We hire out crop-care machines to tomato growers and pay for their repairs ourselves.
Spraying between the rows by hand lance takes too many hours, so we need a self-propelled spraying cart that runs on the greenhouse heating pipes.

1. We need 200 carts a year at a works cost of about 2,800 US dollars each.
2. The rails are pairs of 48.6 mm pipes at 600 mm centres, in some houses 550 mm. Transfer trolleys set the cart square on them. One person must also be able to push it over concrete with a flat battery.
3. Our pump stays outside and gives 3 MPa. The cart drags a 10 mm bore hose down 100 m rows; the drag reaches 150 N at the far end.
4. It travels at 0.7 m/s or more and works 4 hours on a charge. Our workshop charges 24 V batteries and services 200 W drives.
5. It sprays both sides at once, from 0.6 m or lower to 2.3 m or higher above the rails, with at least 14 L/min at 1 MPa. The whole pattern must move up by 250 mm. Both faces of the leaves need wetting.
6. It runs unattended and stops itself at both row ends. Far stops stand on the pipes, 200 mm high, and may be met on one side only, with 210 N. Near stops are two posts 250 mm apart between the pipes, reaching 150 mm above them. Spraying must end if power fails.
7. It is at most 900 mm wide, 1.4 m long and 100 kg, and passes a 2.2 m door.
8. A push of 200 N at the handle, or on the boom 1.25 m up, must neither bend nor tip it.
9. Electrical enclosures meet IP44.
10. Wheels, axles, bearings and nozzles are replaced on site with hand tools.
11. The maker is a small sheet-metal and machine shop with two assemblers. Tooling may cost 25,000 dollars.

# The design

### What 100 m of hose asks of the drive

I allow 20 N for rolling, so the cart must pull 170 N in the last metres of a row. Drag grows along the way out and vanishes on the way back, so the mean is (95 + 20) / 2 = 58 N.

A 200 W motor at 3000 rpm gives 0.64 N m. Through a 25:1 worm reducer and a 14:28 chain, at 72% efficiency, that is 0.64 x 50 x 0.72 = 23 N m. On a 260 mm wheel this pulls 177 N at 60 rpm, or 0.82 m/s.

| Choice | Taken | Alternative, and why it loses |
|---|---|---|
| Reducer | 25:1 | 30:1 runs at 0.68 m/s, under 0.7; 20:1 pulls only about 141 N |
| Driven axles | Both; 170 N needs a grip of 0.18 at 94 kg | One needs 0.37, too much to expect of wet pipe |
| Wetting under leaves | Charged spray, two 3 W units | A fan: the battery has only about 40 W to spare over 4 hours |
| Passing the door | Folding boom | Telescoping: the nozzles on the pipes stop one from sliding in the other |
| Battery cover | Vacuum-formed | An injection mould this large would take most of the tooling money |

### Pipe under one wheel, concrete under the next

A flanged wheel would run over concrete on its flange. I use two wheels at each corner: a rubber-faced 260 mm drum on the pipe, and a bought 300 mm floor wheel outside it. The floor wheel hangs 20 mm below the rail top and guides the cart by its shoulder.

The drum's back and a welded web stand on either side of the pipe's centre line, so the load falls between two discs. Each hub has two pin holes 25 mm apart; the second sets the 550 mm gauge.

The axles are 20 mm. If two wheels carry all 94 kg on concrete, the moment between the bearings is 461 N x 0.259 m = 119 N m. At a keyway that is about 180 MPa, under C45's yield of at least 305. In daily turning on the rails, 230 N x 0.211 m = 49 N m gives about 75 MPa, doubled by the keyway's notch to 150, under the 240 or so that C45 bears in rotating bending.

### Pushing it with a flat battery

The motor's brake holds the reducer. The large sprocket therefore runs free on a bush, and a sprung, keyed sleeve with two dog pins couples it to the near axle. A knob on the chassis side pulls the sleeve out and parks it. At the 55 N m peak each pin takes 55 / (2 x 0.023) = 1.2 kN.

### Stopping without slipping

Each bumper slides on two rods with 140 mm of stroke. The far one carries a feeler 620 mm wide, which reaches past both pipes' centres. The rods' bearings are 220 mm apart, so a push 300 mm off centre jams them only above a friction of 220 / (2 x 300) = 0.37. Polymer on polished tube should stay near 0.2. The stop's 210 N bends each rod with 210 x 0.3 / 2 = 32 N m, at most about 130 MPa at the stop pin's hole, under 304's yield of 205.

A collar on one rod covers an inductive switch at rest, so a push or a broken lead stops the cart. I estimate 109 mm from full speed, and 131 mm on wet pipe.

### A boom that lifts and folds

Eight levels of paired nozzles stand 520 to 2610 mm above the rails. A 28 mm square post slides 300 mm in a socket, in steps of 50 mm; an index pin carries it while the two hand screws are slack. The upper mast hinges at 1850 mm and is drawn upright into a channel by a knob. An 8 mm square rib on its far side makes up for the hole of the knob's nut: the bare hole would yield at about 49 N at the boom's tip, the ribbed one at about 147 N.

The post's top is open toward the handle, so a 200 N push that way at 1250 mm bends the lower mast most at the upper bolt, 794 mm up: 200 x 0.456 = 91 N m, or 123 MPa in a 22 x 3 mm tube. The open part of the post sees up to 112 N m and 170 MPa, and the socket about 145 MPa with the boom raised; both are S355. A hand at the corner of the handle can put up to 1.5 x 200 N on one leg, 430 mm above its lug; the 25 x 1.5 mm tube then sees at most 210 MPa, under S235's yield of 235.

### Water and charge

Sixteen nozzles at 1 L/min take 16 L/min. The hose loses about 1.3 MPa over 100 m at that flow, so about 1.7 MPa reaches the cart's regulator, which is set to 1 MPa. A motorised valve shuts without power.

The hose pulls on a stainless riser. At its thread relief, 150 N x 73 mm gives about 107 MPa.

A potted ring in each nozzle hood carries 5 kV and charges the earthed liquid. A 100 megohm resistor at each branch limits a damaged tap to 0.05 mA.

### Pieces and processes at 200 a year

| Pieces | Material | Process, and what it asks |
|---|---|---|
| Chassis pan; sides | S355, 3 mm; S235, 2 mm | Laser and bend; inside radius of one thickness |
| Deck, console box, drive hood | DC01, 1.5 mm | Laser, bend, weld, powder coat |
| Post, mast socket | S355 square tube | Sawn, milled, drilled |
| Axles, clutch sprocket, sleeve | C45 | Turned; then keyways in axles and sleeve, teeth and slots in the sprocket |
| Rail drums | DC01, 1.5 mm | Spun; one mandrel serves 800 a year, where press tools would strain the budget |
| Treads | EPDM | Moulded onto the drums |
| Masts, spray pipes; mast rib | Stainless 304 tube; 304 square bar | Sawn, drilled in jigs, welded; the rib is notched over the nut |
| Pipe clamps, riser saddle | Aluminium 6061-T6 | Milled, anodised |
| Cover | ABS | Vacuum-formed, 3 degree draft |
| Nozzle hoods | PBT-GF30 | Injection-moulded; 3,200 a year justify a small mould |

Motor, reducer, flange bearings, chains, floor wheels, batteries, valves, nozzle bodies and high-voltage units are bought; at 200 carts a year, making them would not fit the cost aim.

### Leads and hoses

The leads of motor, sensors, valve and console plug into the deck. With two hoses undone and the leads under it unclipped, the deck lifts off with its wiring. High-voltage leads run under the deck and up conduits beside the spray pipes. Hoses and leads hang in slack loops for the lift and pass round the fold.

### Building and repairing it

Each axle is built on the bench and passes through a 126 mm hatch; the largest sprocket is 121 mm across. A screwed plate then closes the hatch and carries the right bearing. Gearmotor, chains, bumpers, handle and wheel sets follow, then deck, batteries, valve, console, boom and cover.

To change an axle, the cover, batteries, front lid and deck come off, and the bumper at that end is drawn out, because its rod crosses the hatch. Then the axle's chains are opened and both its wheel sets unpinned. On the near axle the clutch's shift disc is unpinned too; on the far one the speed sensor is backed off. Nothing is cut or welded.

### Against the brief

| Need | Verdict |
|---|---|
| 1. Cost | Not costed; bought drive parts and floor wheels serve it |
| 2. Both gauges; pushing by hand | Gauges met by the second pin hole, pushing straight by the clutch; turning missed: at a friction of 0.6, skidding about the far axle's middle takes 0.6 x (494 N x 0.79 m + 428 N x 0.35 m) = 324 N m, or 330 N sideways at the handle; a castor that lifts the near axle must be added, which leaves about 90 N |
| 3. 150 N drag; 3 MPa | To be tested: 177 N against 170 leaves 4%, less than the doubt in the 72% efficiency; if it falls short, a 13-tooth pinion gives 191 N at 0.76 m/s; hoses, strainer and regulator are rated 4 MPa, the couplings are to be tested |
| 4. Speed; 24 V, 200 W | Met: 0.82 m/s |
| 4. 4 hours | To be tested: I estimate 22 Ah of about 29 usable |
| 5. Levels, lift | Met: 0.52 to 2.61 m, 300 mm |
| 5. Flow, leaf cover | 16 L/min by nozzle rating; both to be tested |
| 6. Stopping | To be tested: up to 131 of 140 mm |
| 6. Spray off | Met, but the valve takes 3 s |
| 7. Size | Met: 777 mm wide, 1.36 m long, 1.96 m folded |
| 7. Mass | To be weighed with the catches named below: the parts add up to about 94 kg, which leaves 6 kg for them, the castor and a stronger mast |
| 8. Strength | Met for pushes along the rails: at most 210 MPa at the handle (S235), 170 MPa in the post (S355), 123 MPa in the mast. Not shown sideways: the mast's bolt holes then lie in its stretched side, where 91 N m gives about 200 MPa against 205, so the lower mast needs a stronger section |
| 8. Tipping | Met along the rails: the wheelbase is 711 mm, and I estimate the mass 0.33 m from the near axle, so 94 kg x 9.81 x 0.33 m = 304 N m, and wheels lift at about 243 N. With 559 mm they would lift at about 202 N, hardly more than 200; the price is that the cart turns harder. Missed sideways on 550 mm pipes: 922 N x 0.275 m = 254 N m against the push's 250 leaves 2%, less than the doubt in the mass |
| 9. IP44 | To be tested on console and drive hood; the cover is vented and the chassis drained |
| 10. Repairs | Met; a drum is changed with its hub |
| 11. Tooling | Not costed; the vacuum-formed cover and spun drums serve it |

Two more weak spots can't stay. Only the floor wheels' shoulders guide the cart, with about 9 mm of side play, so a cart set down askew can climb a pipe. And the boom is tall for its base: on 550 mm pipes some 88 N sideways at its tip lifts the wheels, or 80 N with the boom raised. Along the rails 73 N at the tip makes 73 x 2.09 = 152 N m at the lower mast's upper bolt, or 205 MPa, where 304 begins to yield; sideways, across the bolt holes, about 45 N is enough. Before release the cart needs catches under both pipes, against sideways pushes too, and I must find out how hard crop wires can pull at the tip, and so how much stronger the lower mast must be; then the cart must be pushed from all sides and run askew on both gauges. The catches must swing up for concrete, as a pipe's underside lies 48.6 - 20 = 29 mm below the floor wheels; whether they clear the pipes' supports, and these hold the pipes down, must be checked in the houses first. On concrete the boom travels folded. The model doesn't have the catches, the castor or the stronger mast yet.

design.py (build123d, millimetres) builds the pieces and their assembly, and ends with product, the parts list, where each made piece names the folder of its shop programs. Its other words: bodies: what moves as one, the first standing still; joins: how the copies of a body hold; joints: a tree, each at 0 in the pose drawn; stops: copies that meet at the end of a range; couples: gears, screws, belts and cables; followers: pushed along until they touch; rolls: how it runs on the floor; springs: their two ends; cables: drawn only; order: each copy with the way it comes from, and how far; show: about six seconds of the product at work; along: threaded on before the wire is fixed; bends: pressed aside as the other moves; yearly: how many are made in a year; spec: the ratings, loads, sizes and flows of such a product; drives: what moves each axis; tools: tool points with their payload; unit: two parts of one bought reducer or screw. Part 1 of 5:

FILE: design.py
"""Hose-fed spraying cart that runs on the heating pipes of a greenhouse.

x runs across the rails, y along them from the handle to the boom, z up. The near axle lies over the origin.
"""
import math
from functools import cache
from itertools import pairwise

from build123d import *


# ---------------------------------------------------------------- sizes
THIN, SHEET, PLATE, HEAVY = 1.5, 2, 3, 4  # stock sheet; every bend has an inside radius of one thickness
CLEAR = {4: 4.5, 5: 5.5, 6: 6.6, 8: 9, 10: 11}  # clearance holes, ISO 273
CLINCH = {3: 4.2, 4: 5.4, 5: 6.4, 6: 8.7}  # holes for self-clinching nuts and standoffs
G14, G14_PITCH, G14_LENGTH = 13.16, 1.337, 11  # G1/4, ISO 228: every hose, valve and nozzle thread
G14_RELIEF_D, ROD_RELIEF_D, RELIEF = 11.2, 6, 2.5  # thread reliefs, DIN 76
WATERWAY, SPRAY_BAR, PUMP_BAR = 8, 10, 30  # the regulator takes the pump's pressure down to the boom's, however many nozzles are open

# Chains and sprockets, ISO 606 08B-1
PITCH, TOOTH_WIDTH, TOOTH_HEIGHT, ROLLER_SEAT = 12.7, 7.2, 4, 8.6
SMALL_TEETH, LARGE_TEETH, LINK_CHAIN_LINKS = 14, 28, 126
DRIVE_CHAIN_X, LINK_CHAIN_X = 48, -56
SMALL_SPROCKET_LENGTH, PINION_TURN = 22, -7

# Axles
AXLE_Z, AXLE_D, AXLE_HALF = 150, 20, 181
WHEELBASE = (LINK_CHAIN_LINKS - SMALL_TEETH) * PITCH / 2  # 711, so that 200 N on the boom doesn't tip the cart along the rails
AXLE_END_D, AXLE_SHOULDER = 19.95, 108
# One cross hole near each end, where the hub has taken over half of the wheel's moment: 65 MPa at its edge on the rails, 85 on the floor
PIN_D, PIN_SINK, PIN_PITCH, PIN_X, PIN_ANGLE = 6, 8, 25, 160, 30  # the hub's second hole gives the 550 gauge
KEY, KEY_DEPTH, KEY_SHORT, KEY_LONG = 6, 3.5, 18, 36  # DIN 6885
KEYWAY_TOP, SLIDING_KEYWAY = AXLE_D / 2 + 2.8, KEY + 0.06
SLIP = 0.05  # F8 bores on the axle, which is stock bar
BEARING_BOLTS, BEARING_FLANGE, BEARING_SCREW = 90, 11, 28.5  # UCFL204

# Wheel sets: the drum runs on a 48.6 pipe at 600 gauge, the floor wheel guides it from outside. The axles don't steer: a transfer trolley takes the cart from row to row
HUB_D, HUB_X, HUB_BORE_DEPTH = 30, 134, 112
STUB_X, STUB_D, STUB_LENGTH, STUB_THREAD = 325, 19.95, 50, 22
DRUM_X, DRUM_D, DRUM_WIDTH, DRUM_CORNER, DRUM_HOLE = 258, 250, 56, 6, HUB_D + 0.2
WEB_D, WEB_X, WEB_HOLES, WEB_HOLE_D, WEB_HOLE_R = DRUM_D - 2 * THIN - 0.4, DRUM_X + DRUM_WIDTH - 2 * THIN, 6, 62, 72
TREAD_D, TREAD_WIDTH = 260, 54
TYRE_X, TYRE_D, TYRE_WIDTH, RIM_D, RIM_SEAT_D, RIM_HUB = 348, 300, 42, 236, 220, 51
CAP_D, CAP_TOP_D, CAP_HEIGHT = 34, 17, 7

# Chassis box
HALF, REAR, FRONT, FLOOR, TOP = 72, -115, 812, 78, 304
INNER = HALF - SHEET
FLANGE_X, FLANGE_SCREW_X = 98, 86
SERVICE_HALF, SERVICE_Z = 46, 172  # opening behind the rear plate
REAR_SCREW_X, REAR_SCREW_Z, REAR_PLATE_Z = 60, (162, 284), 144
REAR_FACE = REAR - PLATE
DRAIN_Y, FRONT_FLANGE = (-60, 752), 22  # the flange braces the wall that carries the boom
HATCH_D, HATCH_LAP, HATCH_SCREWS = 126, 7, [(y, z) for y in (-76, 76) for z in (-22, 22)]  # each axle goes in complete through the right side
EARTH_STUD, CHAIN_STUD, WALL_GLAND, EARTH_LUG, EARTH_BARREL = (-98, 165), (640, 98), (200, 262), 1, 17

# Motor and worm reducer
OUTPUT_Y, OUTPUT_Z, WORM_RISE, WORM_RATIO = 181, FLOOR + PLATE + 50, 40, 25
REDUCER_FEET = [(x, y) for x in (-30, 30) for y in (-35, 35)]
REDUCER_HALF, REDUCER_BORE, MOTOR_FACE, MOTOR_BOLT = 39, 18, 70, 37
OUTPUT_COLLAR_D, OUTPUT_THREAD = 24, 18
PINION_X = DRIVE_CHAIN_X - TOOTH_WIDTH / 2

# Freewheel clutch
CLUTCH_X, CLUTCH_D, CLUTCH_LENGTH, CLUTCH_TRAVEL = 0, 64, 31, 10
CLUTCH_GROOVE, CLUTCH_GROOVE_D, CLUTCH_HUB, CLUTCH_HUB_D = (5, 19), 36, 26, 30  # the long hub keeps the sleeve from cocking: 35 N at the knob greased, 72 N dry
DOG_D, DOG_LENGTH, DOG_PROUD, DOG_R, DOG_HOLE, DOG_HOLES = 8, 18, 6, 23, 8.5, 4
DOG_SLOT = DOG_D + 3  # at full speed the dogs have 21 ms to drop in, and need 19
SPROCKET_X, SPROCKET_HUB_D, BUSH_D = CLUTCH_X + CLUTCH_LENGTH, 62, 26
SPROCKET_LENGTH = DRIVE_CHAIN_X + TOOTH_WIDTH / 2 - SPROCKET_X
CLUTCH_SPRING = dict(wire=2, outer=36, active_coils=4, free_length=58, fitted_length=CLUTCH_X - (LINK_CHAIN_X - TOOTH_WIDTH / 2 + SMALL_SPROCKET_LENGTH))
ROD_Z, ROD_D, ROD_THREAD = AXLE_Z + 52, 9.9, 12
GUIDE_D, GUIDE_NECK_D, GUIDE_BORE, GUIDE_INSIDE, GUIDE_OUTSIDE = 22, 16, 10, 50, 16
PARK_PIN, PARK_SLOT, PARK_DEPTH, PARK_NOTCH = 3, 3.4, 9.5, 2
DISC_D, DISC_THICK, DISC_X = 52, 4, CLUTCH_X + CLUTCH_GROOVE[0] + 0.5
GUIDE_END = -INNER - GUIDE_OUTSIDE
PARK_X, DISC_PIN_X, ROD_END = GUIDE_END + PARK_DEPTH - PARK_PIN / 2, -2, -100
DISC_HUB = DISC_X + INNER - GUIDE_INSIDE - CLUTCH_TRAVEL  # its face stops on the guide

# Travel sensor
RING_X, RING_D, RING_WIDTH, MAGNETS, MAGNET_D, MAGNET_THICK = -28, 50, 16, 8, 6, 3
MAGNET_POCKET_D, MAGNET_POCKET = MAGNET_D + 0.1, MAGNET_THICK + 0.2
SENSOR_X, SENSOR_TIP, SENSOR_BRACKET_Y = RING_X + RING_WIDTH / 2, WHEELBASE - RING_D / 2 - 2, WHEELBASE - 50

# Bumpers slide straight back, each on two rods along the chassis sides
# A stop from 0.82 m/s: 8 mm to trip, 16 in 20 ms, 17 of the clutch's play, and 68 of braking by motor and springs (90 on wet pipes)
BUMPER_REACH, BUMPER_STROKE, BUMPER_RISE = 210, 140, (13, -18)  # of the near and the far plate, over their rods
BUMPER_WIDTH, NEAR_BUMPER_HEIGHT, FAR_BUMPER_HEIGHT, FEELER_WIDTH, FEELER_BOLT_X = 335, 48, 58, 620, 136
FEELER_HEIGHT, FEELER_DEPTH = FAR_BUMPER_HEIGHT + 4 * SHEET, 20
BUMPER_HOLES_X, BUMPER_HOLE_Z = (-148, -75, 75, 148), 18
PUSH_D, PUSH_WALL, PUSH_X, PUSH_OFFSET = 16, 2, 92, 41  # the near rods pass under their axle, the far ones over theirs
EYE_AT, EYE_WIDTH, EYE_HOLE = (6, 226), 32, 18  # from the chassis end
CLIP_BORE, CLIP_FLANGE_D, CLIP_FLANGE, CLIP_BARB = PUSH_D + 0.3, 25, 1.5, 1
PUSH_COLLAR_D, PUSH_COLLAR, PUSH_COLLAR_AT, STOP_PIN_D, STOP_PIN_LENGTH = 28, 12, EYE_AT[1] + HEAVY + CLIP_BARB, 5, 26
STOP_PIN_AT, PUSH_LENGTH = EYE_AT[1] - CLIP_FLANGE - BUMPER_STROKE - STOP_PIN_D / 2, BUMPER_REACH + PUSH_COLLAR_AT + PUSH_COLLAR + 3
BUMPER_SPRING = dict(wire=1.8, outer=24, active_coils=26, free_length=270, fitted_length=BUMPER_REACH + EYE_AT[0] - CLIP_FLANGE)
SWITCH_GAP, SWITCH_PROUD = 2, 14  # at rest a rod's collar covers the whole face of its end switch, at half its range; a push or a broken lead stops the cart

# Handle
TUBE_D, TUBE_WALL, TUBE_BEND = 25, 1.5, 50
LEG_X, LEG_Y, LEG_FOOT, KNEE_Z, BAR_Z, LEAN, FLARE = 93, -100, 193, 497, 722, 38, 17.5
LUG_Z, LUG_HEIGHT, LUG_BOLT_Y, LUG_BOLT_PITCH = 250, 84, -56, 56
CROSS_FROM, CROSS_TO, CROSS_BOLT_X, CROSS_BOLT_UP = 94, 143, 62, 114  # measured up the leaning part from the knees

# Console
BOX_WIDTH, BOX_HEIGHT, BOX_DEPTH, BOX_Y, BOX_Z, BOX_FLANGE = 194, 116, 92, -190, 672, 18
BOX_SCREWS = [(x, z) for x in (-107, 107) for z in (-31, 31)]
GASKET, GASKET_GAP, SPACER_D = 3, 2, 8  # spacers under the screws hold the foam at a third of squeeze
BACK_Y = BOX_Y + BOX_DEPTH + GASKET_GAP
PANEL_WIDTH, PANEL_DROP, PANEL_TOP = 186, 64, 80
CONTROL_Z, BUTTON_X, TOGGLE_X, SPEED_KNOB_BACK = 21, 59, 8, 40
CHARGER_X, CHARGER_WIDTH, CHARGER_DEPTH, CHARGER_FOOT, CHARGER_CAP, CHARGER_TOP = 141, 56, 48, -146, 64, 88
CHARGER_SCREWS_Z, WINDOW_Z, WING_X, WING_FLANGE_Z = (-50, -134), (-25, 42), 173, (-105, 48)
OUTLET_Z, OUTLET_LENGTH, LEAD_PLUG = 9, 12, 40  # the high-voltage outlet under each unit
HARNESS_D, HARNESS_TIE_Z = 10, 366
HARNESS_GLAND, CHARGER_GLAND = (76, 62), (80, -12)
BOARD_SIZE, BOARD_CORNER, BOARD_HOLES, BOARD_THICK, STANDOFF = (124, 96), 3, [(x, y) for x in (-57, 57) for y in (-43, 43)], 1.6, 10
CONTROL_PLUGS, HARNESS_PLUG, CHARGER_PLUGS = [(20 * k, 30) for k in range(-2, 3)], (40, -6), [(s * 50, -30) for s in (-1, 1)]  # on the board

# Deck and cover
DECK_HALF, DECK_REAR, DECK_FRONT, DECK_RIM = 166, -74, 414, 26
DECK_Z, DECK_Y, DECK_LENGTH = TOP + THIN, (DECK_REAR + DECK_FRONT) / 2, DECK_FRONT - DECK_REAR
DECK_SCREW_Y, LID_SCREW_Y = (-58, 398), (430, 613, 796)
LID_ENDS, LID_Z, LID_SPACER_D, LAP = (DECK_FRONT + 2, FRONT - 1), TOP + GASKET_GAP + SHEET, 12, 18
COVER_FOOT, COVER_TOP, COVER_WALL, COVER_DRAFT, COVER_CORNER, COVER_EDGE = 313, 476, 2.5, 3, 20, 6
COVER_CROWN = 22  # along its length: 190 over the deck at the terminals, where size U1 allows 186
SHOULDER, SHOULDER_SLOPE = 7, 20
COVER_SCREW_Y, COVER_SCREW_Z, COVER_HOLE, COVER_PLAY, COVER_PAD = (20, 320), 321, 6.5, 0.8, 1.5
VENT_X, VENT_Z, VENT_D, VENT_DEPTH = range(-50, 51, 20), COVER_TOP - 20, 10, 14  # let the gas of charging out of the far wall
COVER_FACE = DECK_HALF + COVER_PLAY + COVER_WALL + 0.75  # under the screws' heads
EAR_X, EAR_Y, EAR_WIDTH, EAR_LENGTH, EAR_HOLE = 121, -112, 30, 90, 16.5

# Under the cover
BATTERY, BATTERY_X, BATTERY_Y, BATTERY_POSTS, BATTERY_POST = (130, 195, 155), 65, 270, (40, -80), 25  # U1 size, with upright terminals
STOP_ANGLE, STOP_LENGTH, STRAP_WIDTH, STRAP_HALF, STRAP_BOLT_X, PAD_THICK, PAD_GAP, BATTERY_PLAY = 15, 240, 30, 134, 148, 8, 5.5, 2
HOOD_WIDTH, HOOD_LENGTH, HOOD_DEPTH, HOOD_Y = 260, 150, 70, 33
HOOD_SCREWS = [(x, y) for x in (-140, 140) for y in (-50, 50)]
CONTROLLER, CONTACTOR, TERMINALS, FUSE = (0, 5), (-35, 70), (-111, 18), (-15, 135)
CONTROLLER_EARS, CONTACTOR_EARS, TERMINAL_EARS, FUSE_EARS = [(-61, 0), (61, 0)], [(-28, 0), (28, 0)], [(0, -40), (0, 40)], [(-37, 0), (37, 0)]
SMALL_GLANDS, LARGE_GLAND, DECK_GROMMET, GROMMET_HOLE = [(20, 88), (46, 88)], (112, -20), (50, 135), 20
DECK_SOCKETS, SOCKET_HEIGHT, PLUG_ARM = [(-112, 84), (112, 84)], 16, (16, 28)  # sensors and valve, motor: both unplug from outside, and the deck lifts off with its wiring
LEAD_D, TAP_D, CLIP_X, CLIP_Y, CLIP_DROP = 4, 3, 156, (10, 200, 385), 6  # the high-voltage leads run under the deck
VALVE_CLIPS = [(-108, 380), (-108, 230)]
ISOLATOR, CHARGE_SOCKET, PANEL_HOLE = (130, 133), (-130, 133), 22.3  # reached from under the deck's edges

# Liquid path
HOSE_D, HOSE_BORE, HOSE_SEAT, HOSE_BEND, FERRULE = 14, 8.5, 9, 44, 29
RISER_Y, RISER_FOOT, RISER_LENGTH, RISER_D, EARTH_CLAMP_Z = -152, 233, 163, 17, 312
SADDLE_WIDTH, SADDLE_HEIGHT, SADDLE_Z, SADDLE_SCREWS, SADDLE_CAP, SADDLE_CAP_WIDTH = 40, 56, 276, 28, 16, 12
SADDLE_DEPTH, SADDLE_THREAD = REAR_FACE - RISER_Y - 1, 14
ROLLER_Y, ROLLER_Z, ROLLER_D, ROLLER_LENGTH, ROLLER_BORE, WAIST_CENTRE, WAIST_R = -137, 162, 28, 66, 8.3, 16, 10
ROLLER_AXLE_D, ROLLER_AXLE_WALL, ROLLER_AXLE_LENGTH = 8, 0.8, ROLLER_LENGTH + 1
ROLLER_SCREW_X, ROLLER_SCREW_Z, ROLLER_BRACKET_HALF = 14, 185, ROLLER_AXLE_LENGTH / 2 + SHEET
VALVE_Y, VALVE_Z, VALVE_SCREW_X = 589, LID_Z + 22, 12
STUD, PORT_NUT, PORT_DEPTH = 15, 5, 12  # adjustable stud ends, ISO 1179-3: each fitting is aimed, then sealed by its lock nut's O-ring
STRAINER_LENGTH, REGULATOR_LENGTH, VALVE_LENGTH, FITTING_REACH, BULKHEAD_DROP, BULKHEAD_SHANK = 44, 50, 52, 26, 14, 25
STUD_REACH = FITTING_REACH - G14_LENGTH + STUD

# Boom
SOCKET, SOCKET_WALL, SOCKET_FOOT, SOCKET_TOP, HAND_SCREW_Z = 32, 1.5, FLOOR + 2 * PLATE, 680, (545, 655)
LIFT, LIFT_SCREW_Z, LIFT_SLOT, LIFT_SLOT_ENDS = 300, 210, 10.5, (190, 515)
INDEX_Z, INDEX_PITCH, INDEX_D, INDEX_STROKE = 620, 50, 6, 6  # a sprung pin carries the boom while the hand screws are slack
BUFFER_HEIGHT, BUFFER_PIN_Z, BUFFER_PIN_D = 50, 158, 8  # the post comes down on rubber
POST, POST_WALL, POST_FOOT, POST_TOP, POST_OPEN, POST_CUT, POST_BOLT_Z = 28, 2.5, 195, 830, 690, 4, (748, 794)
BOOM_Y = FRONT + SOCKET_WALL + POST / 2
GRIP_Z, GRIP_REACH, GRIP_HEIGHT, GRIP_BOLT_X = 721, 94, 28, -64
MAST_D, LOWER_WALL, UPPER_WALL, LOWER_MAST, UPPER_MAST = 22, 3, 2.5, (650, 1820), (1845, 2880)
SLEEVE_ENDS, SLEEVE_OPEN, SLEEVE_PIN_Z, SLEEVE_SHIFT = (1767, 1957), 1825, 1783, (POST - MAST_D) / 2 - POST_WALL  # of the post's section; both masts lie on its near wall
HINGE_Z, KNUCKLE_D, KNUCKLE_BORE, KNUCKLE_LENGTH, CHEEK_DROP, FOOT_MITRE = 1850, 16, 6.2, POST - 0.6, 55, 30
HINGE_Y, MAST_CLIP_Z = (MAST_D + KNUCKLE_D) / 2, 1075  # folded, the boom is 1.96 m high
KNOB_Z, KNOB_STUD, FOLD_NUT_D, FOLD_NUT_SUNK = 1943, 15, 12, 2
RIB, RIB_LENGTH, RIB_NOTCH, RIB_NOTCH_DEPTH = 8, 100, 18, 3  # makes up for the fold nut's hole in the upper mast
PIPE_X, PIPE_D, PIPE_WALL, LOWER_PIPE, UPPER_PIPE = 41, 16, 1.5, (515, 1775), (1998, 2870)
NIPPLE_COLLAR, NIPPLE_SPIGOT = 5, 6
NIPPLE = NIPPLE_COLLAR + G14_LENGTH
NOZZLE_PITCH, LOWER_LEVELS, UPPER_LEVELS = 300, 5, 3
LEVELS = [z + NOZZLE_PITCH * k for z, n in ((540, LOWER_LEVELS), (2030, UPPER_LEVELS)) for k in range(n)]
LEVEL_AIMS, AIM_RANGE = (0, 20, 0, 0, 0, -10, -15, -15), (-15, 45)
SOCKET_CORNER, POST_CORNER = 3, 4
BOSS_HOLE, BOSS_NECK_D, BOSS_NECK, BOSS_SPIGOT, BOSS_BORE = 8, 10, 5, 2, 5
SWIVEL_X, SPOUT_Y, SPOUT = 23, 8, 14
NOZZLE_HOOD_D, NOZZLE_HOOD_BASE, NOZZLE_HOOD_LENGTH, NOZZLE_HOOD_WALL, NOZZLE_HOOD_STEP = 45, 37, 32, 1.8, 19
ELECTRODE_D, ELECTRODE_WALL, ELECTRODE_ENDS = 40, 1, (21, 28)  # potted in the hood's rim, 4 to 11 ahead of the orifice
TAP_R, BANJO_D, BANJO_LENGTH = (ELECTRODE_D + TAP_D) / 2, 17, 21
CONDUIT_D, CONDUIT_WALL, CONDUIT_TOP, BRANCH_LENGTH, BRANCH_SPIGOT, BRANCH_TAP = 8, 1, 2856, 44, 8, 16
CONDUIT_X = PIPE_X - (PIPE_D + CONDUIT_D) / 2
BRACKET_Z, BRACKET_HEIGHT, BRACKET_WALL, BRACKET_GAP, BRACKET_SCREW_X, BRACKET_SEAT = (893, 1615, 2206, 2850), 22, 3, 1, 18, 8
TIE_Z = (590, 802, 868, 1098, 1180, 1290, 1405, 1480, 1690, 2085, 2280, 2374, 2603, 2680)
COCK_LENGTH, COCK_BALL = 41, 24

# ---------------------------------------------------------------- drawing aids
UP, DOWN, RIGHT, LEFT, AHEAD, BACK = (0, 0, 1), (0, 0, -1), (1, 0, 0), (-1, 0, 0), (0, 1, 0), (0, -1, 0)
STANDING = (Align.CENTER, Align.CENTER, Align.MIN)
CUT, SIDES = Mode.SUBTRACT, (-1, 1)


def place(point, z=UP, x=None):
    return Plane(origin=point, x_dir=x, z_dir=z).location


def polar(r, degrees):
    return Vector(r * math.cos(math.radians(degrees)), r * math.sin(math.radians(degrees)))


def rod(d, start, way, length, mode=Mode.ADD):
    with Locations(place(start, way)):
        Cylinder(d / 2, length, align=STANDING, mode=mode)


def bore(d, start, way, depth):
    rod(d, start, way, depth, CUT)


def block(x, y, z, mode=Mode.ADD):
    """A box between two values on each axis."""
    with Locations((min(x), min(y), min(z))):
        Box(max(x) - min(x), max(y) - min(y), max(z) - min(z), align=Align.MIN, mode=mode)


def outline(points):
    """A sketch through corners (x, y) or (x, y, radius), anticlockwise."""
    with BuildSketch() as sketch:
        Polygon(*[p[:2] for p in points], align=None)
        for x, y, radius in (p for p in points if len(p) == 3):
            fillet(sketch.vertices().sort_by_distance((x, y, 0))[0], radius)
    return sketch.sketch


def folded(path, t):
    """The section of a folded sheet: one face follows the path, and the metal lies to its left."""
    points = [Vector(p) for p in path]
    left = [Vector(UP).cross(b - a).normalized() for a, b in pairwise(points)]
    face, back = [path[0]], [tuple(points[0] + left[0] * t)[:2]]
    for corner, m, n in zip(points[1:], left, left[1:]):
        inward, other = m.cross(n).Z > 0, corner + (m + n) * (t / (1 + m.dot(n)))
        face.append((corner.X, corner.Y, 2 * t if inward else t))
        back.append((other.X, other.Y, t if inward else 2 * t))
    return outline([*face, path[-1], tuple(points[-1] + left[-1] * t)[:2], *back[::-1]])


def turn(profile, mode=Mode.ADD):
    """Revolves a half section (r, z) about Z."""
    revolve(Plane.XZ * outline(profile), Axis.Z, mode=mode)


def hexagon(flats, start, way, length, mode=Mode.ADD):
    with BuildSketch(mode=Mode.PRIVATE) as sketch:
        RegularPolygon(flats / 2, 6, major_radius=False)
    extrude(place(start, way) * sketch.sketch, length, mode=mode)


def slot(length, width):
    with BuildSketch() as sketch:
        SlotOverall(length, width)
    return sketch.sketch


def panel(width, height, radius):
    with BuildSketch() as sketch:
        RectangleRounded(width, height, radius)
    return sketch.sketch


def shaft_keyway(length, z, d):
    """A round-ended keyway in the +Y side of a shaft along Z."""
    extrude(place((0, d / 2 - KEY_DEPTH, z), AHEAD, UP) * slot(length, KEY), KEY, mode=CUT)


def hub_keyway(z0, z1, top=KEYWAY_TOP):
    block((-KEY / 2, KEY / 2), (0, top), (z0, z1), CUT)


def drilled(d, z, depth, way=1):
    """A blind hole on the axis that ends in the drill's point."""
    turn([(0, z), (d / 2, z), (d / 2, z + way * depth), (0, z + way * (depth + 0.3 * d))], CUT)


def tapped(d, pitch, z, depth, way=1):
    """A blind thread on the axis, with three pitches of core hole beyond it."""
    bore(d, (0, 0, z), (0, 0, way), depth)
    drilled(round(d - pitch, 1), z, depth + 3 * pitch, way)


@cache
def tube(d, wall, length):
    with BuildPart() as part:
        with BuildSketch():
            Circle(d / 2)
            Circle(d / 2 - wall, mode=CUT)
        extrude(amount=length)
    return part.part


def square_tube(side, wall, radius):
    with BuildSketch() as sketch:
        RectangleRounded(side, side, radius)
        RectangleRounded(side - 2 * wall, side - 2 * wall, radius - wall, mode=CUT)
    return sketch.sketch


def span(ends):
    return ends[1] - ends[0]


def around(centre, offsets):
    return [(centre[0] + x, centre[1] + y) for x, y in offsets]


# ---------------------------------------------------------------- chassis
AXLES = (0, WHEELBASE)
HATCH_HOLES = [hole for y in AXLES for hole in around((y, AXLE_Z), HATCH_SCREWS)]
LUG_BOLTS = [(LUG_BOLT_Y, LUG_Z + s * LUG_BOLT_PITCH / 2) for s in SIDES]
REAR_SCREWS = [(s * REAR_SCREW_X, z) for s in SIDES for z in REAR_SCREW_Z]
SADDLE_HOLES = [(a * SADDLE_SCREWS / 2, b * SADDLE_SCREWS / 2) for a in SIDES for b in SIDES]


def make_chassis_pan():
    with BuildPart() as part:
        extrude(Plane.YZ * folded([(REAR, TOP - 4), (REAR, FLOOR), (FRONT, FLOOR), (FRONT, TOP), (FRONT - FRONT_FLANGE, TOP)], PLATE), INNER, both=True)
        extrude(place((0, REAR, TOP), AHEAD, RIGHT) * panel(2 * SERVICE_HALF, 2 * (TOP - SERVICE_Z), 8), PLATE, mode=CUT)
        for x, z in REAR_SCREWS:
            bore(CLINCH[6], (x, REAR, z), AHEAD, PLATE)
        for x, y in around((0, OUTPUT_Y), REDUCER_FEET):  # slots that tension the drive chain
            extrude(place((x, y, FLOOR), UP, AHEAD) * slot(18, CLEAR[6]), PLATE, mode=CUT)
        for y in DRAIN_Y:
            bore(10, (0, y, FLOOR), UP, PLATE)
    return part.part


@cache
def chassis_side():
    """What both sides share, drawn as the right one."""
    with BuildPart() as part:
        section = folded([(FLANGE_X, TOP), (INNER, TOP), (INNER, TOP - 20)], SHEET)
        extrude(Plane.XZ.offset(-FRONT) * section, FRONT - DECK_REAR)
        wall = [(REAR, FLOOR, 2 * PLATE), (FRONT, FLOOR, 2 * PLATE), (FRONT, TOP - 2 * SHEET), (DECK_REAR, TOP - 2 * SHEET), (DECK_REAR, TOP - 8, 1),
                (DECK_REAR - 3, TOP - 8, 1), (DECK_REAR - 3, TOP), (REAR, TOP, 4)]
        extrude(Plane.YZ.offset(INNER) * outline(wall), SHEET)
        bore(CLINCH[6], (INNER, *EARTH_STUD), RIGHT, SHEET)
        for y, z in LUG_BOLTS:
            bore(CLEAR[8], (INNER, y, z), RIGHT, SHEET)
        for y in (*DECK_SCREW_Y, *LID_SCREW_Y):
            bore(CLINCH[6], (FLANGE_SCREW_X, y, TOP), DOWN, SHEET)
    return part.part


def bearing_seat(frame):
    """The axle's hole, and slots that tension the link chain and set the axles parallel."""
    with Locations(frame):
        Cylinder(18, SHEET, align=STANDING, mode=CUT)
    for s in SIDES:
        extrude(frame * Pos(s * BEARING_BOLTS / 2, 0) * slot(16, CLEAR[10]), SHEET, mode=CUT)


def make_right_side():
    with BuildPart() as part:
        add(chassis_side())
        for y in AXLES:
            bore(HATCH_D, (INNER, y, AXLE_Z), RIGHT, SHEET)
        for y, z in (*HATCH_HOLES, CHAIN_STUD):
            bore(CLINCH[6], (INNER, y, z), RIGHT, SHEET)
        bore(16.3, (INNER, *WALL_GLAND), RIGHT, SHEET)
    return part.part


def make_bearing_plate():
    """Closes a hatch, and carries that axle's right bearing."""
    with BuildPart() as part:
        with BuildSketch():
            Circle(HATCH_D / 2 + HATCH_LAP)
            RectangleRounded(*[2 * half + 20 for half in HATCH_SCREWS[-1]], 10)
            with Locations(*HATCH_SCREWS):
                Circle(CLEAR[6] / 2, mode=CUT)
        extrude(amount=SHEET)
        bearing_seat(Location())
    return part.part


def make_left_side():
    with BuildPart() as part:
        add(mirror(chassis_side(), Plane.YZ, mode=Mode.PRIVATE))
        bore(GUIDE_NECK_D + 0.2, (-INNER, 0, ROD_Z), LEFT, SHEET)
        bore(12.3, (-INNER, *WALL_GLAND), LEFT, SHEET)
        for y in AXLES:
            bearing_seat(place((-INNER, y, AXLE_Z), LEFT, AHEAD))
    return part.part


def make_rear_plate():
    with BuildPart() as part:
        extrude(Plane.YZ * folded([(REAR, REAR_PLATE_Z), (REAR, TOP), (DECK_REAR - 2, TOP)], PLATE), HALF, both=True)
        fillet(part.edges().filter_by(Axis.Y).group_by(Axis.Z)[0], 4)
        for x, z in REAR_SCREWS:
            bore(CLEAR[6], (x, REAR, z), BACK, PLATE)
        for x, z in around((0, SADDLE_Z), SADDLE_HOLES):
            bore(CLEAR[5], (x, REAR, z), BACK, PLATE)
        for s in SIDES:
            bore(CLEAR[5], (s * ROLLER_SCREW_X, REAR, ROLLER_SCREW_Z), BACK, PLATE)
    return part.part


LID_SCREWS = [(s * FLANGE_SCREW_X, y) for s in SIDES for y in LID_SCREW_Y]


def lid_blank(thickness, hole):
    with BuildPart() as part:
        extrude(Pos(0, sum(LID_ENDS) / 2) * panel(2 * FLANGE_X, span(LID_ENDS), 4), thickness)
        for x, y in LID_SCREWS:
            bore(hole, (x, y, 0), UP, thickness)
    return part.part


def make_front_lid():
    with BuildPart() as part:
        add(lid_blank(SHEET, CLEAR[6]))
        for s in SIDES:
            bore(CLEAR[5], (s * VALVE_SCREW_X, VALVE_Y, 0), UP, SHEET)
    return part.part


def make_lid_gasket():
    """Lies on the side flanges, the pan's flange and the deck's lap strip."""
    with BuildPart() as part:
        add(lid_blank(GASKET, LID_SPACER_D))
        extrude(Pos(0, sum(LID_SCREW_Y[::2]) / 2) * panel(2 * HALF, span(LID_SCREW_Y[::2]), 4), GASKET, mode=CUT)
    return part.part


def make_mast_socket():
    with BuildPart() as part:
        extrude(square_tube(SOCKET, SOCKET_WALL, SOCKET_CORNER), SOCKET_TOP - SOCKET_FOOT)
        extrude(place((0, 0, sum(LIFT_SLOT_ENDS) / 2 - SOCKET_FOOT), AHEAD, UP) * slot(span(LIFT_SLOT_ENDS), LIFT_SLOT), SOCKET, mode=CUT)
        bore(CLEAR[INDEX_D], (0, 0, INDEX_Z - SOCKET_FOOT), AHEAD, SOCKET)
        bore(BUFFER_PIN_D, (0, -SOCKET, BUFFER_PIN_Z - SOCKET_FOOT), AHEAD, 2 * SOCKET)
        for z in HAND_SCREW_Z:
            bore(CLEAR[8], (0, 0, z - SOCKET_FOOT), AHEAD, SOCKET)
    return part.part


def m12_bracket(height):
    with BuildPart() as part:
        extrude(Plane.YZ * folded([(-30, 0), (0, 0), (0, height + 15)], PLATE), 15, both=True)
        fillet(part.edges().filter_by(Axis.Y).group_by(Axis.Z)[-1], 5)
        bore(12.3, (0, 0, height), BACK, PLATE)
    return part.part


def make_sensor_bracket():
    return m12_bracket(AXLE_Z - FLOOR - PLATE)


def make_switch_bracket():
    return m12_bracket(PUSH_X - HALF)


# ---------------------------------------------------------------- axles and wheels
LINK_KEY_X = LINK_CHAIN_X - TOOTH_WIDTH / 2 + SMALL_SPROCKET_LENGTH / 2
CLUTCH_KEY_X = SPROCKET_X - KEY_LONG / 2  # its end also locates the free sprocket
AXLE_HOLES = [s * PIN_X for s in SIDES]
HUB_HOLES = [PIN_X + k * PIN_PITCH - HUB_X for k in range(2)]
HUB_LENGTH = STUB_X + STUB_LENGTH - HUB_X
WHEEL_KEY_Z = HUB_LENGTH - STUB_LENGTH / 2
OUTPUT_START = 1 - REDUCER_HALF
OUTPUT_LENGTH = PINION_X + SMALL_SPROCKET_LENGTH - OUTPUT_START
OUTPUT_KEYS = ((KEY_LONG, -OUTPUT_START, REDUCER_BORE), (KEY_SHORT, OUTPUT_LENGTH - SMALL_SPROCKET_LENGTH / 2, AXLE_D))


def make_axle():
    r, end = AXLE_D / 2, AXLE_END_D / 2
    half = [(r, AXLE_SHOULDER), (end, AXLE_SHOULDER + 1), (end, AXLE_HALF - 1), (end - 1, AXLE_HALF), (0, AXLE_HALF)]
    with BuildPart() as part:
        turn([(x, -z) for x, z in half[::-1]] + half)
        shaft_keyway(KEY_SHORT, LINK_KEY_X, AXLE_D)
        shaft_keyway(KEY_LONG, CLUTCH_KEY_X, AXLE_D)
        for z in AXLE_HOLES:
            bore(PIN_D, polar(-AXLE_D, PIN_ANGLE) + (0, 0, z), polar(1, PIN_ANGLE), 2 * AXLE_D)
    return part.part


def make_wheel_hub():
    r, stub, shoulder = HUB_D / 2, STUB_D / 2, HUB_LENGTH - STUB_LENGTH
    with BuildPart() as part:
        turn([(AXLE_D / 2 + 0.5, 0), (r - 0.5, 0), (r, 0.5), (r, shoulder - 0.5), (r - 0.5, shoulder), (stub, shoulder), (stub, HUB_LENGTH - 1),
              (stub - 1, HUB_LENGTH), (0, HUB_LENGTH), (0, 0.5), (AXLE_D / 2, 0.5)])
        drilled(AXLE_D, 0, HUB_BORE_DEPTH)
        tapped(8, 1.25, HUB_LENGTH, STUB_THREAD, -1)
        shaft_keyway(KEY_LONG, WHEEL_KEY_Z, AXLE_D)
        for z in HUB_HOLES:
            with Locations(place((r, 0, z), RIGHT), place((-r, 0, z), LEFT)):
                CounterSinkHole(PIN_D / 2, PIN_SINK / 2, r, 90)
    return part.part


def make_rail_drum():
    r, hole = DRUM_D / 2, DRUM_HOLE / 2
    with BuildPart() as part:
        turn([(hole, 0), (r, 0, DRUM_CORNER + THIN), (r, DRUM_WIDTH), (r - THIN, DRUM_WIDTH), (r - THIN, THIN, DRUM_CORNER), (hole, THIN)])
    return part.part


def make_drum_web():
    """Closes the drum's open side, so that the rail's load falls between two discs and bends neither."""
    with BuildPart() as part:
        with BuildSketch():
            Circle(WEB_D / 2)
            Circle(DRUM_HOLE / 2, mode=CUT)
            with PolarLocations(WEB_HOLE_R, WEB_HOLES):
                Circle(WEB_HOLE_D / 2, mode=CUT)
        extrude(amount=THIN)
    return part.part


def drum_form():
    """The drum's outside, filled."""
    with BuildPart() as part:
        turn([(0, 0), (DRUM_D / 2, 0, DRUM_CORNER + THIN), (DRUM_D / 2, DRUM_WIDTH), (0, DRUM_WIDTH)])
    return part.part


def make_tread():
    """Vulcanised onto the drum, and round its corner; drawn in the drum's frame."""
    drum = drum_form()
    with BuildPart() as part:
        rod(TREAD_D, (0, 0, DRUM_WIDTH), DOWN, TREAD_WIDTH)
        add(drum, mode=CUT)
    return part.part


def make_wheel_cap():
    with BuildPart() as part:
        turn([(CLEAR[8] / 2, 0), (CAP_D / 2, 0), (CAP_D / 2, 2), (CAP_TOP_D / 2, CAP_HEIGHT), (CLEAR[8] / 2, CAP_HEIGHT)])
    return part.part


def make_wheel_rim():
    """Bought with its tyre; z = 0 is the hub's inner face."""
    mid, seat, r = TYRE_X - STUB_X, RIM_SEAT_D / 2, RIM_D / 2
    with BuildPart() as part:
        turn([(AXLE_D / 2, 0), (22, 0), (24, mid - 2), (seat - 4, mid - 2), (seat - 3, -4), (r, -4), (r, mid - 17), (seat, mid - 17), (seat, mid + 17),
              (r, mid + 17), (r, mid + 20), (seat - 3, mid + 20), (seat - 4, mid + 2), (33, mid + 2), (30, RIM_HUB - 6), (20, RIM_HUB), (AXLE_D / 2, RIM_HUB)])
        with Locations((0, 0, mid)), PolarLocations(65, 6, 30):
            Box(86, 3, 30)
        with PolarLocations(70, 6):
            Cylinder(20, 2 * RIM_HUB, mode=CUT)
        hub_keyway(0, RIM_HUB)
    return part.part


def make_tyre():
    seat, r, half = RIM_SEAT_D / 2, TYRE_D / 2, TYRE_WIDTH / 2
    with BuildPart() as part:
        turn([(seat, -17), (RIM_D / 2 + 1, -17), (RIM_D / 2 + 4, -half), (r, -half, 19), (r, half, 19), (RIM_D / 2 + 4, half), (RIM_D / 2 + 1, 17), (seat, 17)])
    return part.part


def make_bearing_housing():
    """UCFL204 with its outer ring."""
    with BuildPart() as part:
        with BuildSketch():
            Circle(30)
            with GridLocations(BEARING_BOLTS, 0, 2, 1):
                Circle(11.5)
            make_hull()
        extrude(amount=BEARING_FLANGE)
        turn([(0, 0), (29, 0), (29, 25.5, 3), (0, 25.5)])
        turn([(0, 0), (15.2, 0), (15.2, 10.9), (18.2, 10.9), (18.2, 19.1), (15.2, 19.1), (15.2, 22), (23.5, 22), (23.5, 26), (0, 26)], CUT)
        for s in SIDES:
            bore(12, (s * BEARING_BOLTS / 2, 0, 0), UP, BEARING_FLANGE)
    return part.part


def make_bearing_ring():
    with BuildPart() as part:
        turn([(AXLE_D / 2, 2.3), (15, 2.3), (15, 11), (18.15, 11), (18.15, 19), (15, 19), (15, 33.3), (AXLE_D / 2, 33.3)])
        bore(6, (0, 0, BEARING_SCREW), AHEAD, 20)
    return part.part


# ---------------------------------------------------------------- drive
def pitch_radius(teeth):
    return PITCH / 2 / math.sin(math.pi / teeth)


def tooth_points(teeth):
    """One tooth after the gap on +Y: seat's end, tip, tip, next seat's start, its bottom and its end."""
    r, step, flank = pitch_radius(teeth), 360 / teeth, PITCH - ROLLER_SEAT / 2
    a, b, c = (polar(r, 90 + k * step) for k in range(3))
    along, out, run = (b - a).normalized(), (a + b).normalized(), math.sqrt(flank**2 - TOOTH_HEIGHT**2)
    return [a + along * ROLLER_SEAT / 2, b - along * run + out * TOOTH_HEIGHT, a + along * run + out * TOOTH_HEIGHT,
            b - along * ROLLER_SEAT / 2, b * (1 - ROLLER_SEAT / 2 / r), b + (c - b).normalized() * ROLLER_SEAT / 2]


def sprocket_teeth(teeth):
    with BuildSketch() as sketch:
        with BuildLine():
            for k in range(teeth):
                a, b, c, d, e, f = (p.rotate(Axis.Z, k * 360 / teeth) for p in tooth_points(teeth))
                RadiusArc(a, b, ROLLER_SEAT / 2 - PITCH)
                Line(b, c)
                RadiusArc(c, d, ROLLER_SEAT / 2 - PITCH)
                ThreePointArc(d, e, f)
        make_face()
    return sketch.sketch


def make_small_sprocket():
    with BuildPart() as part:
        extrude(sprocket_teeth(SMALL_TEETH), TOOTH_WIDTH)
        rod(40, (0, 0, 0), UP, SMALL_SPROCKET_LENGTH)
        bore(AXLE_D, (0, 0, 0), UP, SMALL_SPROCKET_LENGTH)
        hub_keyway(0, SMALL_SPROCKET_LENGTH)
        bore(6, (0, 0, SMALL_SPROCKET_LENGTH - 6), AHEAD, 21)
    return part.part


def make_clutch_sprocket():
    with BuildPart() as part:
        turn([(0, 0), (SPROCKET_HUB_D / 2 - 0.5, 0), (SPROCKET_HUB_D / 2, 0.5), (SPROCKET_HUB_D / 2, SPROCKET_LENGTH), (0, SPROCKET_LENGTH)])
        extrude(Pos(0, 0, SPROCKET_LENGTH - TOOTH_WIDTH) * sprocket_teeth(LARGE_TEETH), TOOTH_WIDTH)
        turn([(0, 0), (BUSH_D / 2 + 0.5, 0), (BUSH_D / 2, 0.5), (BUSH_D / 2, SPROCKET_LENGTH), (0, SPROCKET_LENGTH)], CUT)
        for k in range(DOG_HOLES):
            extrude(Rot(0, 0, k * 360 / DOG_HOLES) * Pos(0, DOG_R) * slot(DOG_SLOT, DOG_HOLE), SPROCKET_LENGTH, mode=CUT)
    return part.part


def make_clutch_sleeve():
    r, hub, (g0, g1), hole = CLUTCH_D / 2, CLUTCH_HUB_D / 2, CLUTCH_GROOVE, (AXLE_D + SLIP) / 2
    with BuildPart() as part:
        turn([(hole + 0.5, -CLUTCH_HUB), (hub - 0.5, -CLUTCH_HUB), (hub, 0.5 - CLUTCH_HUB), (hub, 0), (r - 0.5, 0), (r, 0.5), (r, g0), (CLUTCH_GROOVE_D / 2, g0),
              (CLUTCH_GROOVE_D / 2, g1), (r, g1), (r, CLUTCH_LENGTH - 0.5), (r - 0.5, CLUTCH_LENGTH), (hole, CLUTCH_LENGTH), (hole, 0.5 - CLUTCH_HUB)])
        block((-SLIDING_KEYWAY / 2, SLIDING_KEYWAY / 2), (0, KEYWAY_TOP), (-CLUTCH_HUB, CLUTCH_LENGTH), CUT)
        for s in SIDES:
            bore(DOG_D, (s * DOG_R, 0, g1), UP, CLUTCH_LENGTH)
    return part.part


def make_clutch_guide():
    """z = 0 bears on the inside of the wall. The rod's pin lies in the slot to drive, and in the notch across it to freewheel."""
    hole = GUIDE_BORE / 2
    with BuildPart() as part:
        turn([(hole, -GUIDE_INSIDE), (GUIDE_D / 2, -GUIDE_INSIDE), (GUIDE_D / 2, 0), (GUIDE_NECK_D / 2, 0), (GUIDE_NECK_D / 2, GUIDE_OUTSIDE - 0.5),
              (GUIDE_NECK_D / 2 - 0.5, GUIDE_OUTSIDE), (hole, GUIDE_OUTSIDE)])
        block((-GUIDE_D, GUIDE_D), (-PARK_SLOT / 2, PARK_SLOT / 2), (GUIDE_OUTSIDE - PARK_DEPTH, GUIDE_OUTSIDE), CUT)
        block((-PARK_SLOT / 2, PARK_SLOT / 2), (-GUIDE_D, GUIDE_D), (GUIDE_OUTSIDE - PARK_NOTCH, GUIDE_OUTSIDE), CUT)
    return part.part


ROD_LENGTH = DISC_X + DISC_THICK - ROD_END


def make_clutch_rod():
    r = ROD_D / 2
    with BuildPart() as part:
        turn([(0, 0), (3, 0), (4, 1), (4, ROD_THREAD - RELIEF), (ROD_RELIEF_D / 2, ROD_THREAD - RELIEF), (ROD_RELIEF_D / 2, ROD_THREAD),
              (r - 0.5, ROD_THREAD), (r, ROD_THREAD + 0.5), (r, ROD_LENGTH - 0.5), (r - 0.5, ROD_LENGTH), (0, ROD_LENGTH)])
        bore(PARK_PIN, (-ROD_D, 0, PARK_X - ROD_END), RIGHT, 2 * ROD_D)
        bore(PARK_PIN, (0, -ROD_D, DISC_PIN_X - ROD_END), AHEAD, 2 * ROD_D)
    return part.part


def make_shift_disc():
    hole, hub = GUIDE_BORE / 2, GUIDE_NECK_D / 2
    with BuildPart() as part:
        turn([(hole, -DISC_HUB), (hub - 0.5, -DISC_HUB), (hub, 0.5 - DISC_HUB), (hub, 0), (DISC_D / 2, 0), (DISC_D / 2, DISC_THICK), (hole, DISC_THICK)])
        bore(PARK_PIN, (0, -GUIDE_NECK_D, DISC_PIN_X - DISC_X), AHEAD, 2 * GUIDE_NECK_D)
    return part.part


def coil(spring):
    return tube(spring["outer"], spring["wire"], spring["fitted_length"])


def make_clutch_spring():
    return coil(CLUTCH_SPRING)


def make_output_shaft():
    r, seat, collar, pinion = REDUCER_BORE / 2 - 0.01, AXLE_D / 2 - 0.01, REDUCER_HALF - OUTPUT_START, PINION_X - OUTPUT_START
    with BuildPart() as part:
        turn([(0, 0), (r - 1, 0), (r, 1), (r, collar), (OUTPUT_COLLAR_D / 2, collar), (OUTPUT_COLLAR_D / 2, pinion), (seat, pinion), (seat, OUTPUT_LENGTH - 1),
              (seat - 1, OUTPUT_LENGTH), (0, OUTPUT_LENGTH)])
        tapped(6, 1, 0, OUTPUT_THREAD)
        for length, z, d in OUTPUT_KEYS:
            shaft_keyway(length, z, d)
    return part.part


def make_magnet_ring():
    r, hole = RING_D / 2, (AXLE_D + SLIP) / 2
    with BuildPart() as part:
        turn([(hole + 0.5, 0), (r - 0.5, 0), (r, 0.5), (r, RING_WIDTH), (hole, RING_WIDTH), (hole, 0.5)])
        for k in range(MAGNETS):
            way = polar(1, (k + 0.5) * 360 / MAGNETS)
            bore(MAGNET_POCKET_D, way * r + (0, 0, RING_WIDTH / 2), -way, MAGNET_POCKET)
        bore(6, (0, 0, RING_WIDTH / 2), AHEAD, r)
    return part.part


def roller_chain(teeth, centre, phase=0):
    """A closed chain round a sprocket at the origin and a small one at centre, whose teeth are turned by phase."""
    centre = Vector(centre)
    heading = math.degrees(math.atan2(centre.Y, centre.X))
    wrap = math.degrees(math.acos((pitch_radius(teeth) - pitch_radius(SMALL_TEETH)) / centre.length))

    def seated(n, middle, start, end, phase):
        angles = [90 + phase + 360 * k / n for k in range(-n, n)]
        return [middle + polar(pitch_radius(n), a) for a in angles if start - 180 / n <= a <= end + 180 / n]

    def run(a, b):
        links = round((b - a).length / PITCH)
        return [a + (b - a) * (k / links) for k in range(1, links)]

    first, second = seated(teeth, Vector(), heading + wrap, heading + 360 - wrap, 0), seated(SMALL_TEETH, centre, heading - wrap, heading + wrap, phase)
    pins = first + run(first[-1], second[0]) + second + run(second[-1], first[0])
    links = [place((a + b) / 2, UP, b - a) * slot(PITCH + 11.4, 11.4).face() for a, b in pairwise(pins + pins[:1])]
    with BuildPart() as part:
        with Locations(*pins):
            Cylinder(ROLLER_SEAT / 2 - 0.1, 12)
        for plates, inside in ((links[0::2], 3.9), (links[1::2], 5.6)):
            extrude([Pos(0, 0, z) * plate for plate in plates for z in (inside, -inside - 1.5)], 1.5)
    return part.part


def make_drive_chain():
    return roller_chain(LARGE_TEETH, (OUTPUT_Y, OUTPUT_Z - AXLE_Z), PINION_TURN)


def make_link_chain():
    return roller_chain(SMALL_TEETH, (WHEELBASE, 0))


MOTOR_BOLTS = [(a * MOTOR_BOLT, b * MOTOR_BOLT) for a in SIDES for b in SIDES]

def make_reducer_case():
    """Size 40 worm box about its output axis, which is X; the motor flange faces +Y."""
    foot = FLOOR + PLATE - OUTPUT_Z
    with BuildPart() as part:
        extrude(Plane.YZ * Pos(0, foot + 60.75) * panel(100, 121.5, 6), 35.5, both=True)
        for s in SIDES:
            extrude(Plane.YZ.offset(s * 35.5) * Pos(0, 20) * panel(88, 90, 4), 6, both=True, mode=CUT)
        rod(70, (-36.5, 0, 0), RIGHT, 73)
        rod(56, (0, 40, WORM_RISE), AHEAD, MOTOR_FACE - 40)
        extrude(place((0, MOTOR_FACE, WORM_RISE), BACK, RIGHT) * panel(90, 90, 8), 10)
        bore(30.1, (-40, 0, 0), RIGHT, 80)
        bore(62, (-10.05, 0, 0), RIGHT, 20.1)
        bore(18.1, (0, -42.05, WORM_RISE), AHEAD, 120)
        bore(26.1, (0, 33.95, WORM_RISE), AHEAD, 12.1)
        bore(50, (0, MOTOR_FACE, WORM_RISE), BACK, 3)
        for x, y in REDUCER_FEET:
            bore(6, (x, y, foot), UP, 14)
        for x, z in around((0, WORM_RISE), MOTOR_BOLTS):
            bore(6, (x, MOTOR_FACE, z), BACK, 10)
    return part.part


def make_worm_wheel():
    with BuildPart() as part:
        Cylinder(15, 2 * REDUCER_HALF)
        Cylinder(30.7, 20)
        Cylinder(REDUCER_BORE / 2, 2 * REDUCER_HALF, mode=CUT)
        hub_keyway(-REDUCER_HALF, REDUCER_HALF, REDUCER_BORE / 2 + 2.8)
    return part.part


def make_worm():
    with BuildPart() as part:
        turn([(0, -42), (9, -42), (9, 34), (13, 34), (13, 46), (9, 46), (9, MOTOR_FACE - 4), (5.5, MOTOR_FACE - 4), (5.5, MOTOR_FACE - 26), (0, MOTOR_FACE - 26)])
        block((-2, 2), (0, 7.3), (MOTOR_FACE - 26, MOTOR_FACE), CUT)
    return part.part


def make_motor_case():
    """z = 0 is the flange face; the brake is the smaller drum at the back."""
    with BuildPart() as part:
        extrude(panel(90, 90, 8), 8)
        turn([(0, -2.5), (24.95, -2.5), (24.95, 0), (40, 0), (40, 150, 3), (34, 150), (34, 182, 3), (0, 182)])
        rod(16, (0, 36, 132), AHEAD, 12)
        turn([(0, -3), (5.55, -3), (5.55, 19.95), (26, 19.95), (26, 130.05), (5.55, 130.05), (5.55, 171), (0, 171)], CUT)
        for x, y in MOTOR_BOLTS:
            bore(CLEAR[6], (x, y, 0), UP, 8)
    return part.part


def make_motor_rotor():
    with BuildPart() as part:
        turn([(0, -23), (5.5, -23), (5.5, 20), (25.5, 20), (25.5, 130), (5.5, 130), (5.5, 170), (0, 170)])
        block((-2, 2), (0, 7), (-21, -5))
    return part.part


# ---------------------------------------------------------------- bumpers
def make_bumper_rod():
    """z = 0 is welded to the bumper plate."""
    with BuildPart() as part:
        add(tube(PUSH_D, PUSH_WALL, PUSH_LENGTH))
        bore(STOP_PIN_D, (-PUSH_D, 0, BUMPER_REACH + STOP_PIN_AT), RIGHT, 2 * PUSH_D)
    return part.part


def make_bumper_eye():
    """Stands on a chassis side, which lies toward -X."""
    half, foot = EYE_WIDTH / 2, HALF - PUSH_X
    with BuildPart() as part:
        extrude(outline([(foot, -half), (half, -half, half - 2), (half, half, half - 2), (foot, half)]), HEAVY)
        bore(EYE_HOLE, (0, 0, 0), UP, HEAVY)
    return part.part


def make_clip_bearing():
    """Slit, so that it snaps into its eye; z = 0 is the flange's seat."""
    hole, r = CLIP_BORE / 2, EYE_HOLE / 2
    with BuildPart() as part:
        turn([(hole, -CLIP_FLANGE), (CLIP_FLANGE_D / 2, -CLIP_FLANGE), (CLIP_FLANGE_D / 2, 0), (r, 0), (r, HEAVY), (r + 0.4, HEAVY), (r, HEAVY + CLIP_BARB), (hole, HEAVY + CLIP_BARB)])
        with Locations(Rot(0, 0, 45)):
            Box(CLIP_FLANGE_D, 2.6, 4 * HEAVY, align=(Align.MIN, Align.CENTER, Align.CENTER), mode=CUT)
    return part.part


def make_near_bumper():
    with BuildPart() as part:
        extrude(panel(BUMPER_WIDTH, NEAR_BUMPER_HEIGHT, 5), HEAVY)
        for x in BUMPER_HOLES_X:
            for s in SIDES:
                bore(4, (x, s * BUMPER_HOLE_Z, 0), UP, HEAVY)
    return part.part


def make_far_bumper():
    with BuildPart() as part:
        extrude(panel(BUMPER_WIDTH, FAR_BUMPER_HEIGHT, 5), HEAVY)
        for s in SIDES:
            bore(CLEAR[6], (s * FEELER_BOLT_X, 0, 0), UP, HEAVY)
    return part.part


def make_feeler():
    """A channel over the far bumper. It reaches across both rails, where it meets the stops at the row's end."""
    half, toe = FEELER_HEIGHT / 2, SHEET - FEELER_DEPTH
    with BuildPart() as part:
        extrude(Plane.YZ * folded([(half, toe), (half, SHEET), (-half, SHEET), (-half, toe)], SHEET), FEELER_WIDTH / 2, both=True)
        fillet(part.edges().filter_by(Axis.Y).group_by(Axis.Z)[0], 5)
        for s in SIDES:
            bore(CLEAR[6], (s * FEELER_BOLT_X, 0, 0), UP, SHEET)
    return part.part


def make_bumper_spring():
    return coil(BUMPER_SPRING)


# ---------------------------------------------------------------- handle and console
LEANING = Plane(origin=(0, LEG_Y, KNEE_Z), x_dir=RIGHT, z_dir=Vector(BACK).rotate(Axis.X, LEAN))  # the plane of the handle's loop
LOOP_HEIGHT = (BAR_Z - KNEE_Z) / math.cos(math.radians(LEAN))


def flare_x(up):
    return LEG_X + up * math.tan(math.radians(FLARE))


def handle_corners():
    """Centre line, from the left foot to the right."""
    right = [LEANING.from_local_coords((flare_x(LOOP_HEIGHT), LOOP_HEIGHT, 0)), Vector(LEG_X, LEG_Y, KNEE_Z), Vector(LEG_X, LEG_Y, LEG_FOOT)]
    return [Vector(-p.X, p.Y, p.Z) for p in right[::-1]] + right


def make_handle():
    with BuildPart() as part:
        with BuildLine() as path:
            FilletPolyline(*handle_corners(), radius=TUBE_BEND)
        with BuildSketch(Plane.XY.offset(LEG_FOOT)), Locations((-LEG_X, LEG_Y)):
            Circle(TUBE_D / 2)
            Circle(TUBE_D / 2 - TUBE_WALL, mode=CUT)
        sweep(path=path.wire())
    return part.part


def make_cross_plate():
    inset = TUBE_D / 2 / math.cos(math.radians(FLARE))
    low, high = flare_x(CROSS_FROM) - inset, flare_x(CROSS_TO) - inset
    with BuildPart() as part:
        extrude(outline([(-low, CROSS_FROM), (low, CROSS_FROM), (high, CROSS_TO), (-high, CROSS_TO)]), PLATE / 2, both=True)
        for s in SIDES:
            bore(CLEAR[6], (s * CROSS_BOLT_X, CROSS_BOLT_UP, -PLATE), UP, 2 * PLATE)
    return part.part


def make_handle_lug():
    """The right one, about the middle of its corner; turned over it is the left."""
    reach = LUG_BOLT_Y - LEG_Y - TUBE_D / 2
    with BuildPart() as part:
        extrude(folded([(0, reach + 15), (0, 0), (LEG_X - HALF + 11, 0)], HEAVY), LUG_HEIGHT / 2, both=True)
        fillet(part.edges().filter_by(Axis.X).group_by(Axis.Y)[-1], 6)
        for s in SIDES:
            bore(CLEAR[8], (0, reach, s * LUG_BOLT_PITCH / 2), RIGHT, HEAVY)
    return part.part


def box_wrap(width, length, depth):
    """The closed face and both long walls of a box that stands on that face."""
    y = length / 2
    with BuildPart() as part:
        extrude(Plane.YZ * folded([(-y, depth), (-y, 0), (y, 0), (y, depth)], THIN), width / 2, both=True)
    return part.part


def box_side(width, length, depth, screws):
    """The flanged wall at +X, which fills the wrap's end and is seam-welded to it all round."""
    x, z = width / 2, depth - THIN
    with BuildPart() as part:
        extrude(Plane.XZ * folded([(x, THIN), (x, z), (x + BOX_FLANGE, z)], THIN), length / 2 - THIN, both=True)
        fillet(part.edges().filter_by(Axis.X).group_by(Axis.Z)[0], THIN)
        for u, v in screws[2:]:
            bore(CLEAR[4], (u, v, depth), DOWN, THIN)
    return part.part


def box_gasket(width, length, screws):
    with BuildPart() as part:
        with BuildSketch():
            RectangleRounded(width + 2 * BOX_FLANGE, length + 6, 3)
            RectangleRounded(width - 10, length - 10, 3, mode=CUT)
            with Locations(*screws):
                Circle(SPACER_D / 2, mode=CUT)
        extrude(amount=GASKET)
    return part.part


CONSOLE = place((0, BOX_Y, BOX_Z), AHEAD, LEFT)  # the box's own frame: Y up, Z from its face to its back
CONTROL_HOLES = [(s * x, d) for s in SIDES for x, d in ((BUTTON_X, PANEL_HOLE), (TOGGLE_X, 6.2))]


def cut_controls():
    for x, d in CONTROL_HOLES:
        bore(d, (x, CONTROL_Z, -THIN), UP, 2 * THIN)
    bore(7.3, (0, BOX_HEIGHT / 2 + THIN, SPEED_KNOB_BACK), BACK, 2 * THIN)


def make_console_box():
    with BuildPart() as part:
        add(box_wrap(BOX_WIDTH, BOX_HEIGHT, BOX_DEPTH))
        cut_controls()
        bore(16.3, (-HARNESS_GLAND[0], -BOX_HEIGHT / 2, HARNESS_GLAND[1]), AHEAD, THIN)
    return part.part


def make_console_side():
    return box_side(BOX_WIDTH, BOX_HEIGHT, BOX_DEPTH, BOX_SCREWS)


def make_switch_panel():
    top = BOX_HEIGHT / 2
    with BuildPart() as part:
        extrude(Plane.YZ * folded([(top, PANEL_TOP), (top, 0), (top - PANEL_DROP, 0)], THIN), PANEL_WIDTH / 2, both=True)
        fillet(part.edges().filter_by(Axis.Z).group_by(Axis.Y)[0] + part.edges().filter_by(Axis.Y).group_by(Axis.Z)[-1], 4)
        cut_controls()
    return part.part


def make_console_gasket():
    return box_gasket(BOX_WIDTH, BOX_HEIGHT, BOX_SCREWS)
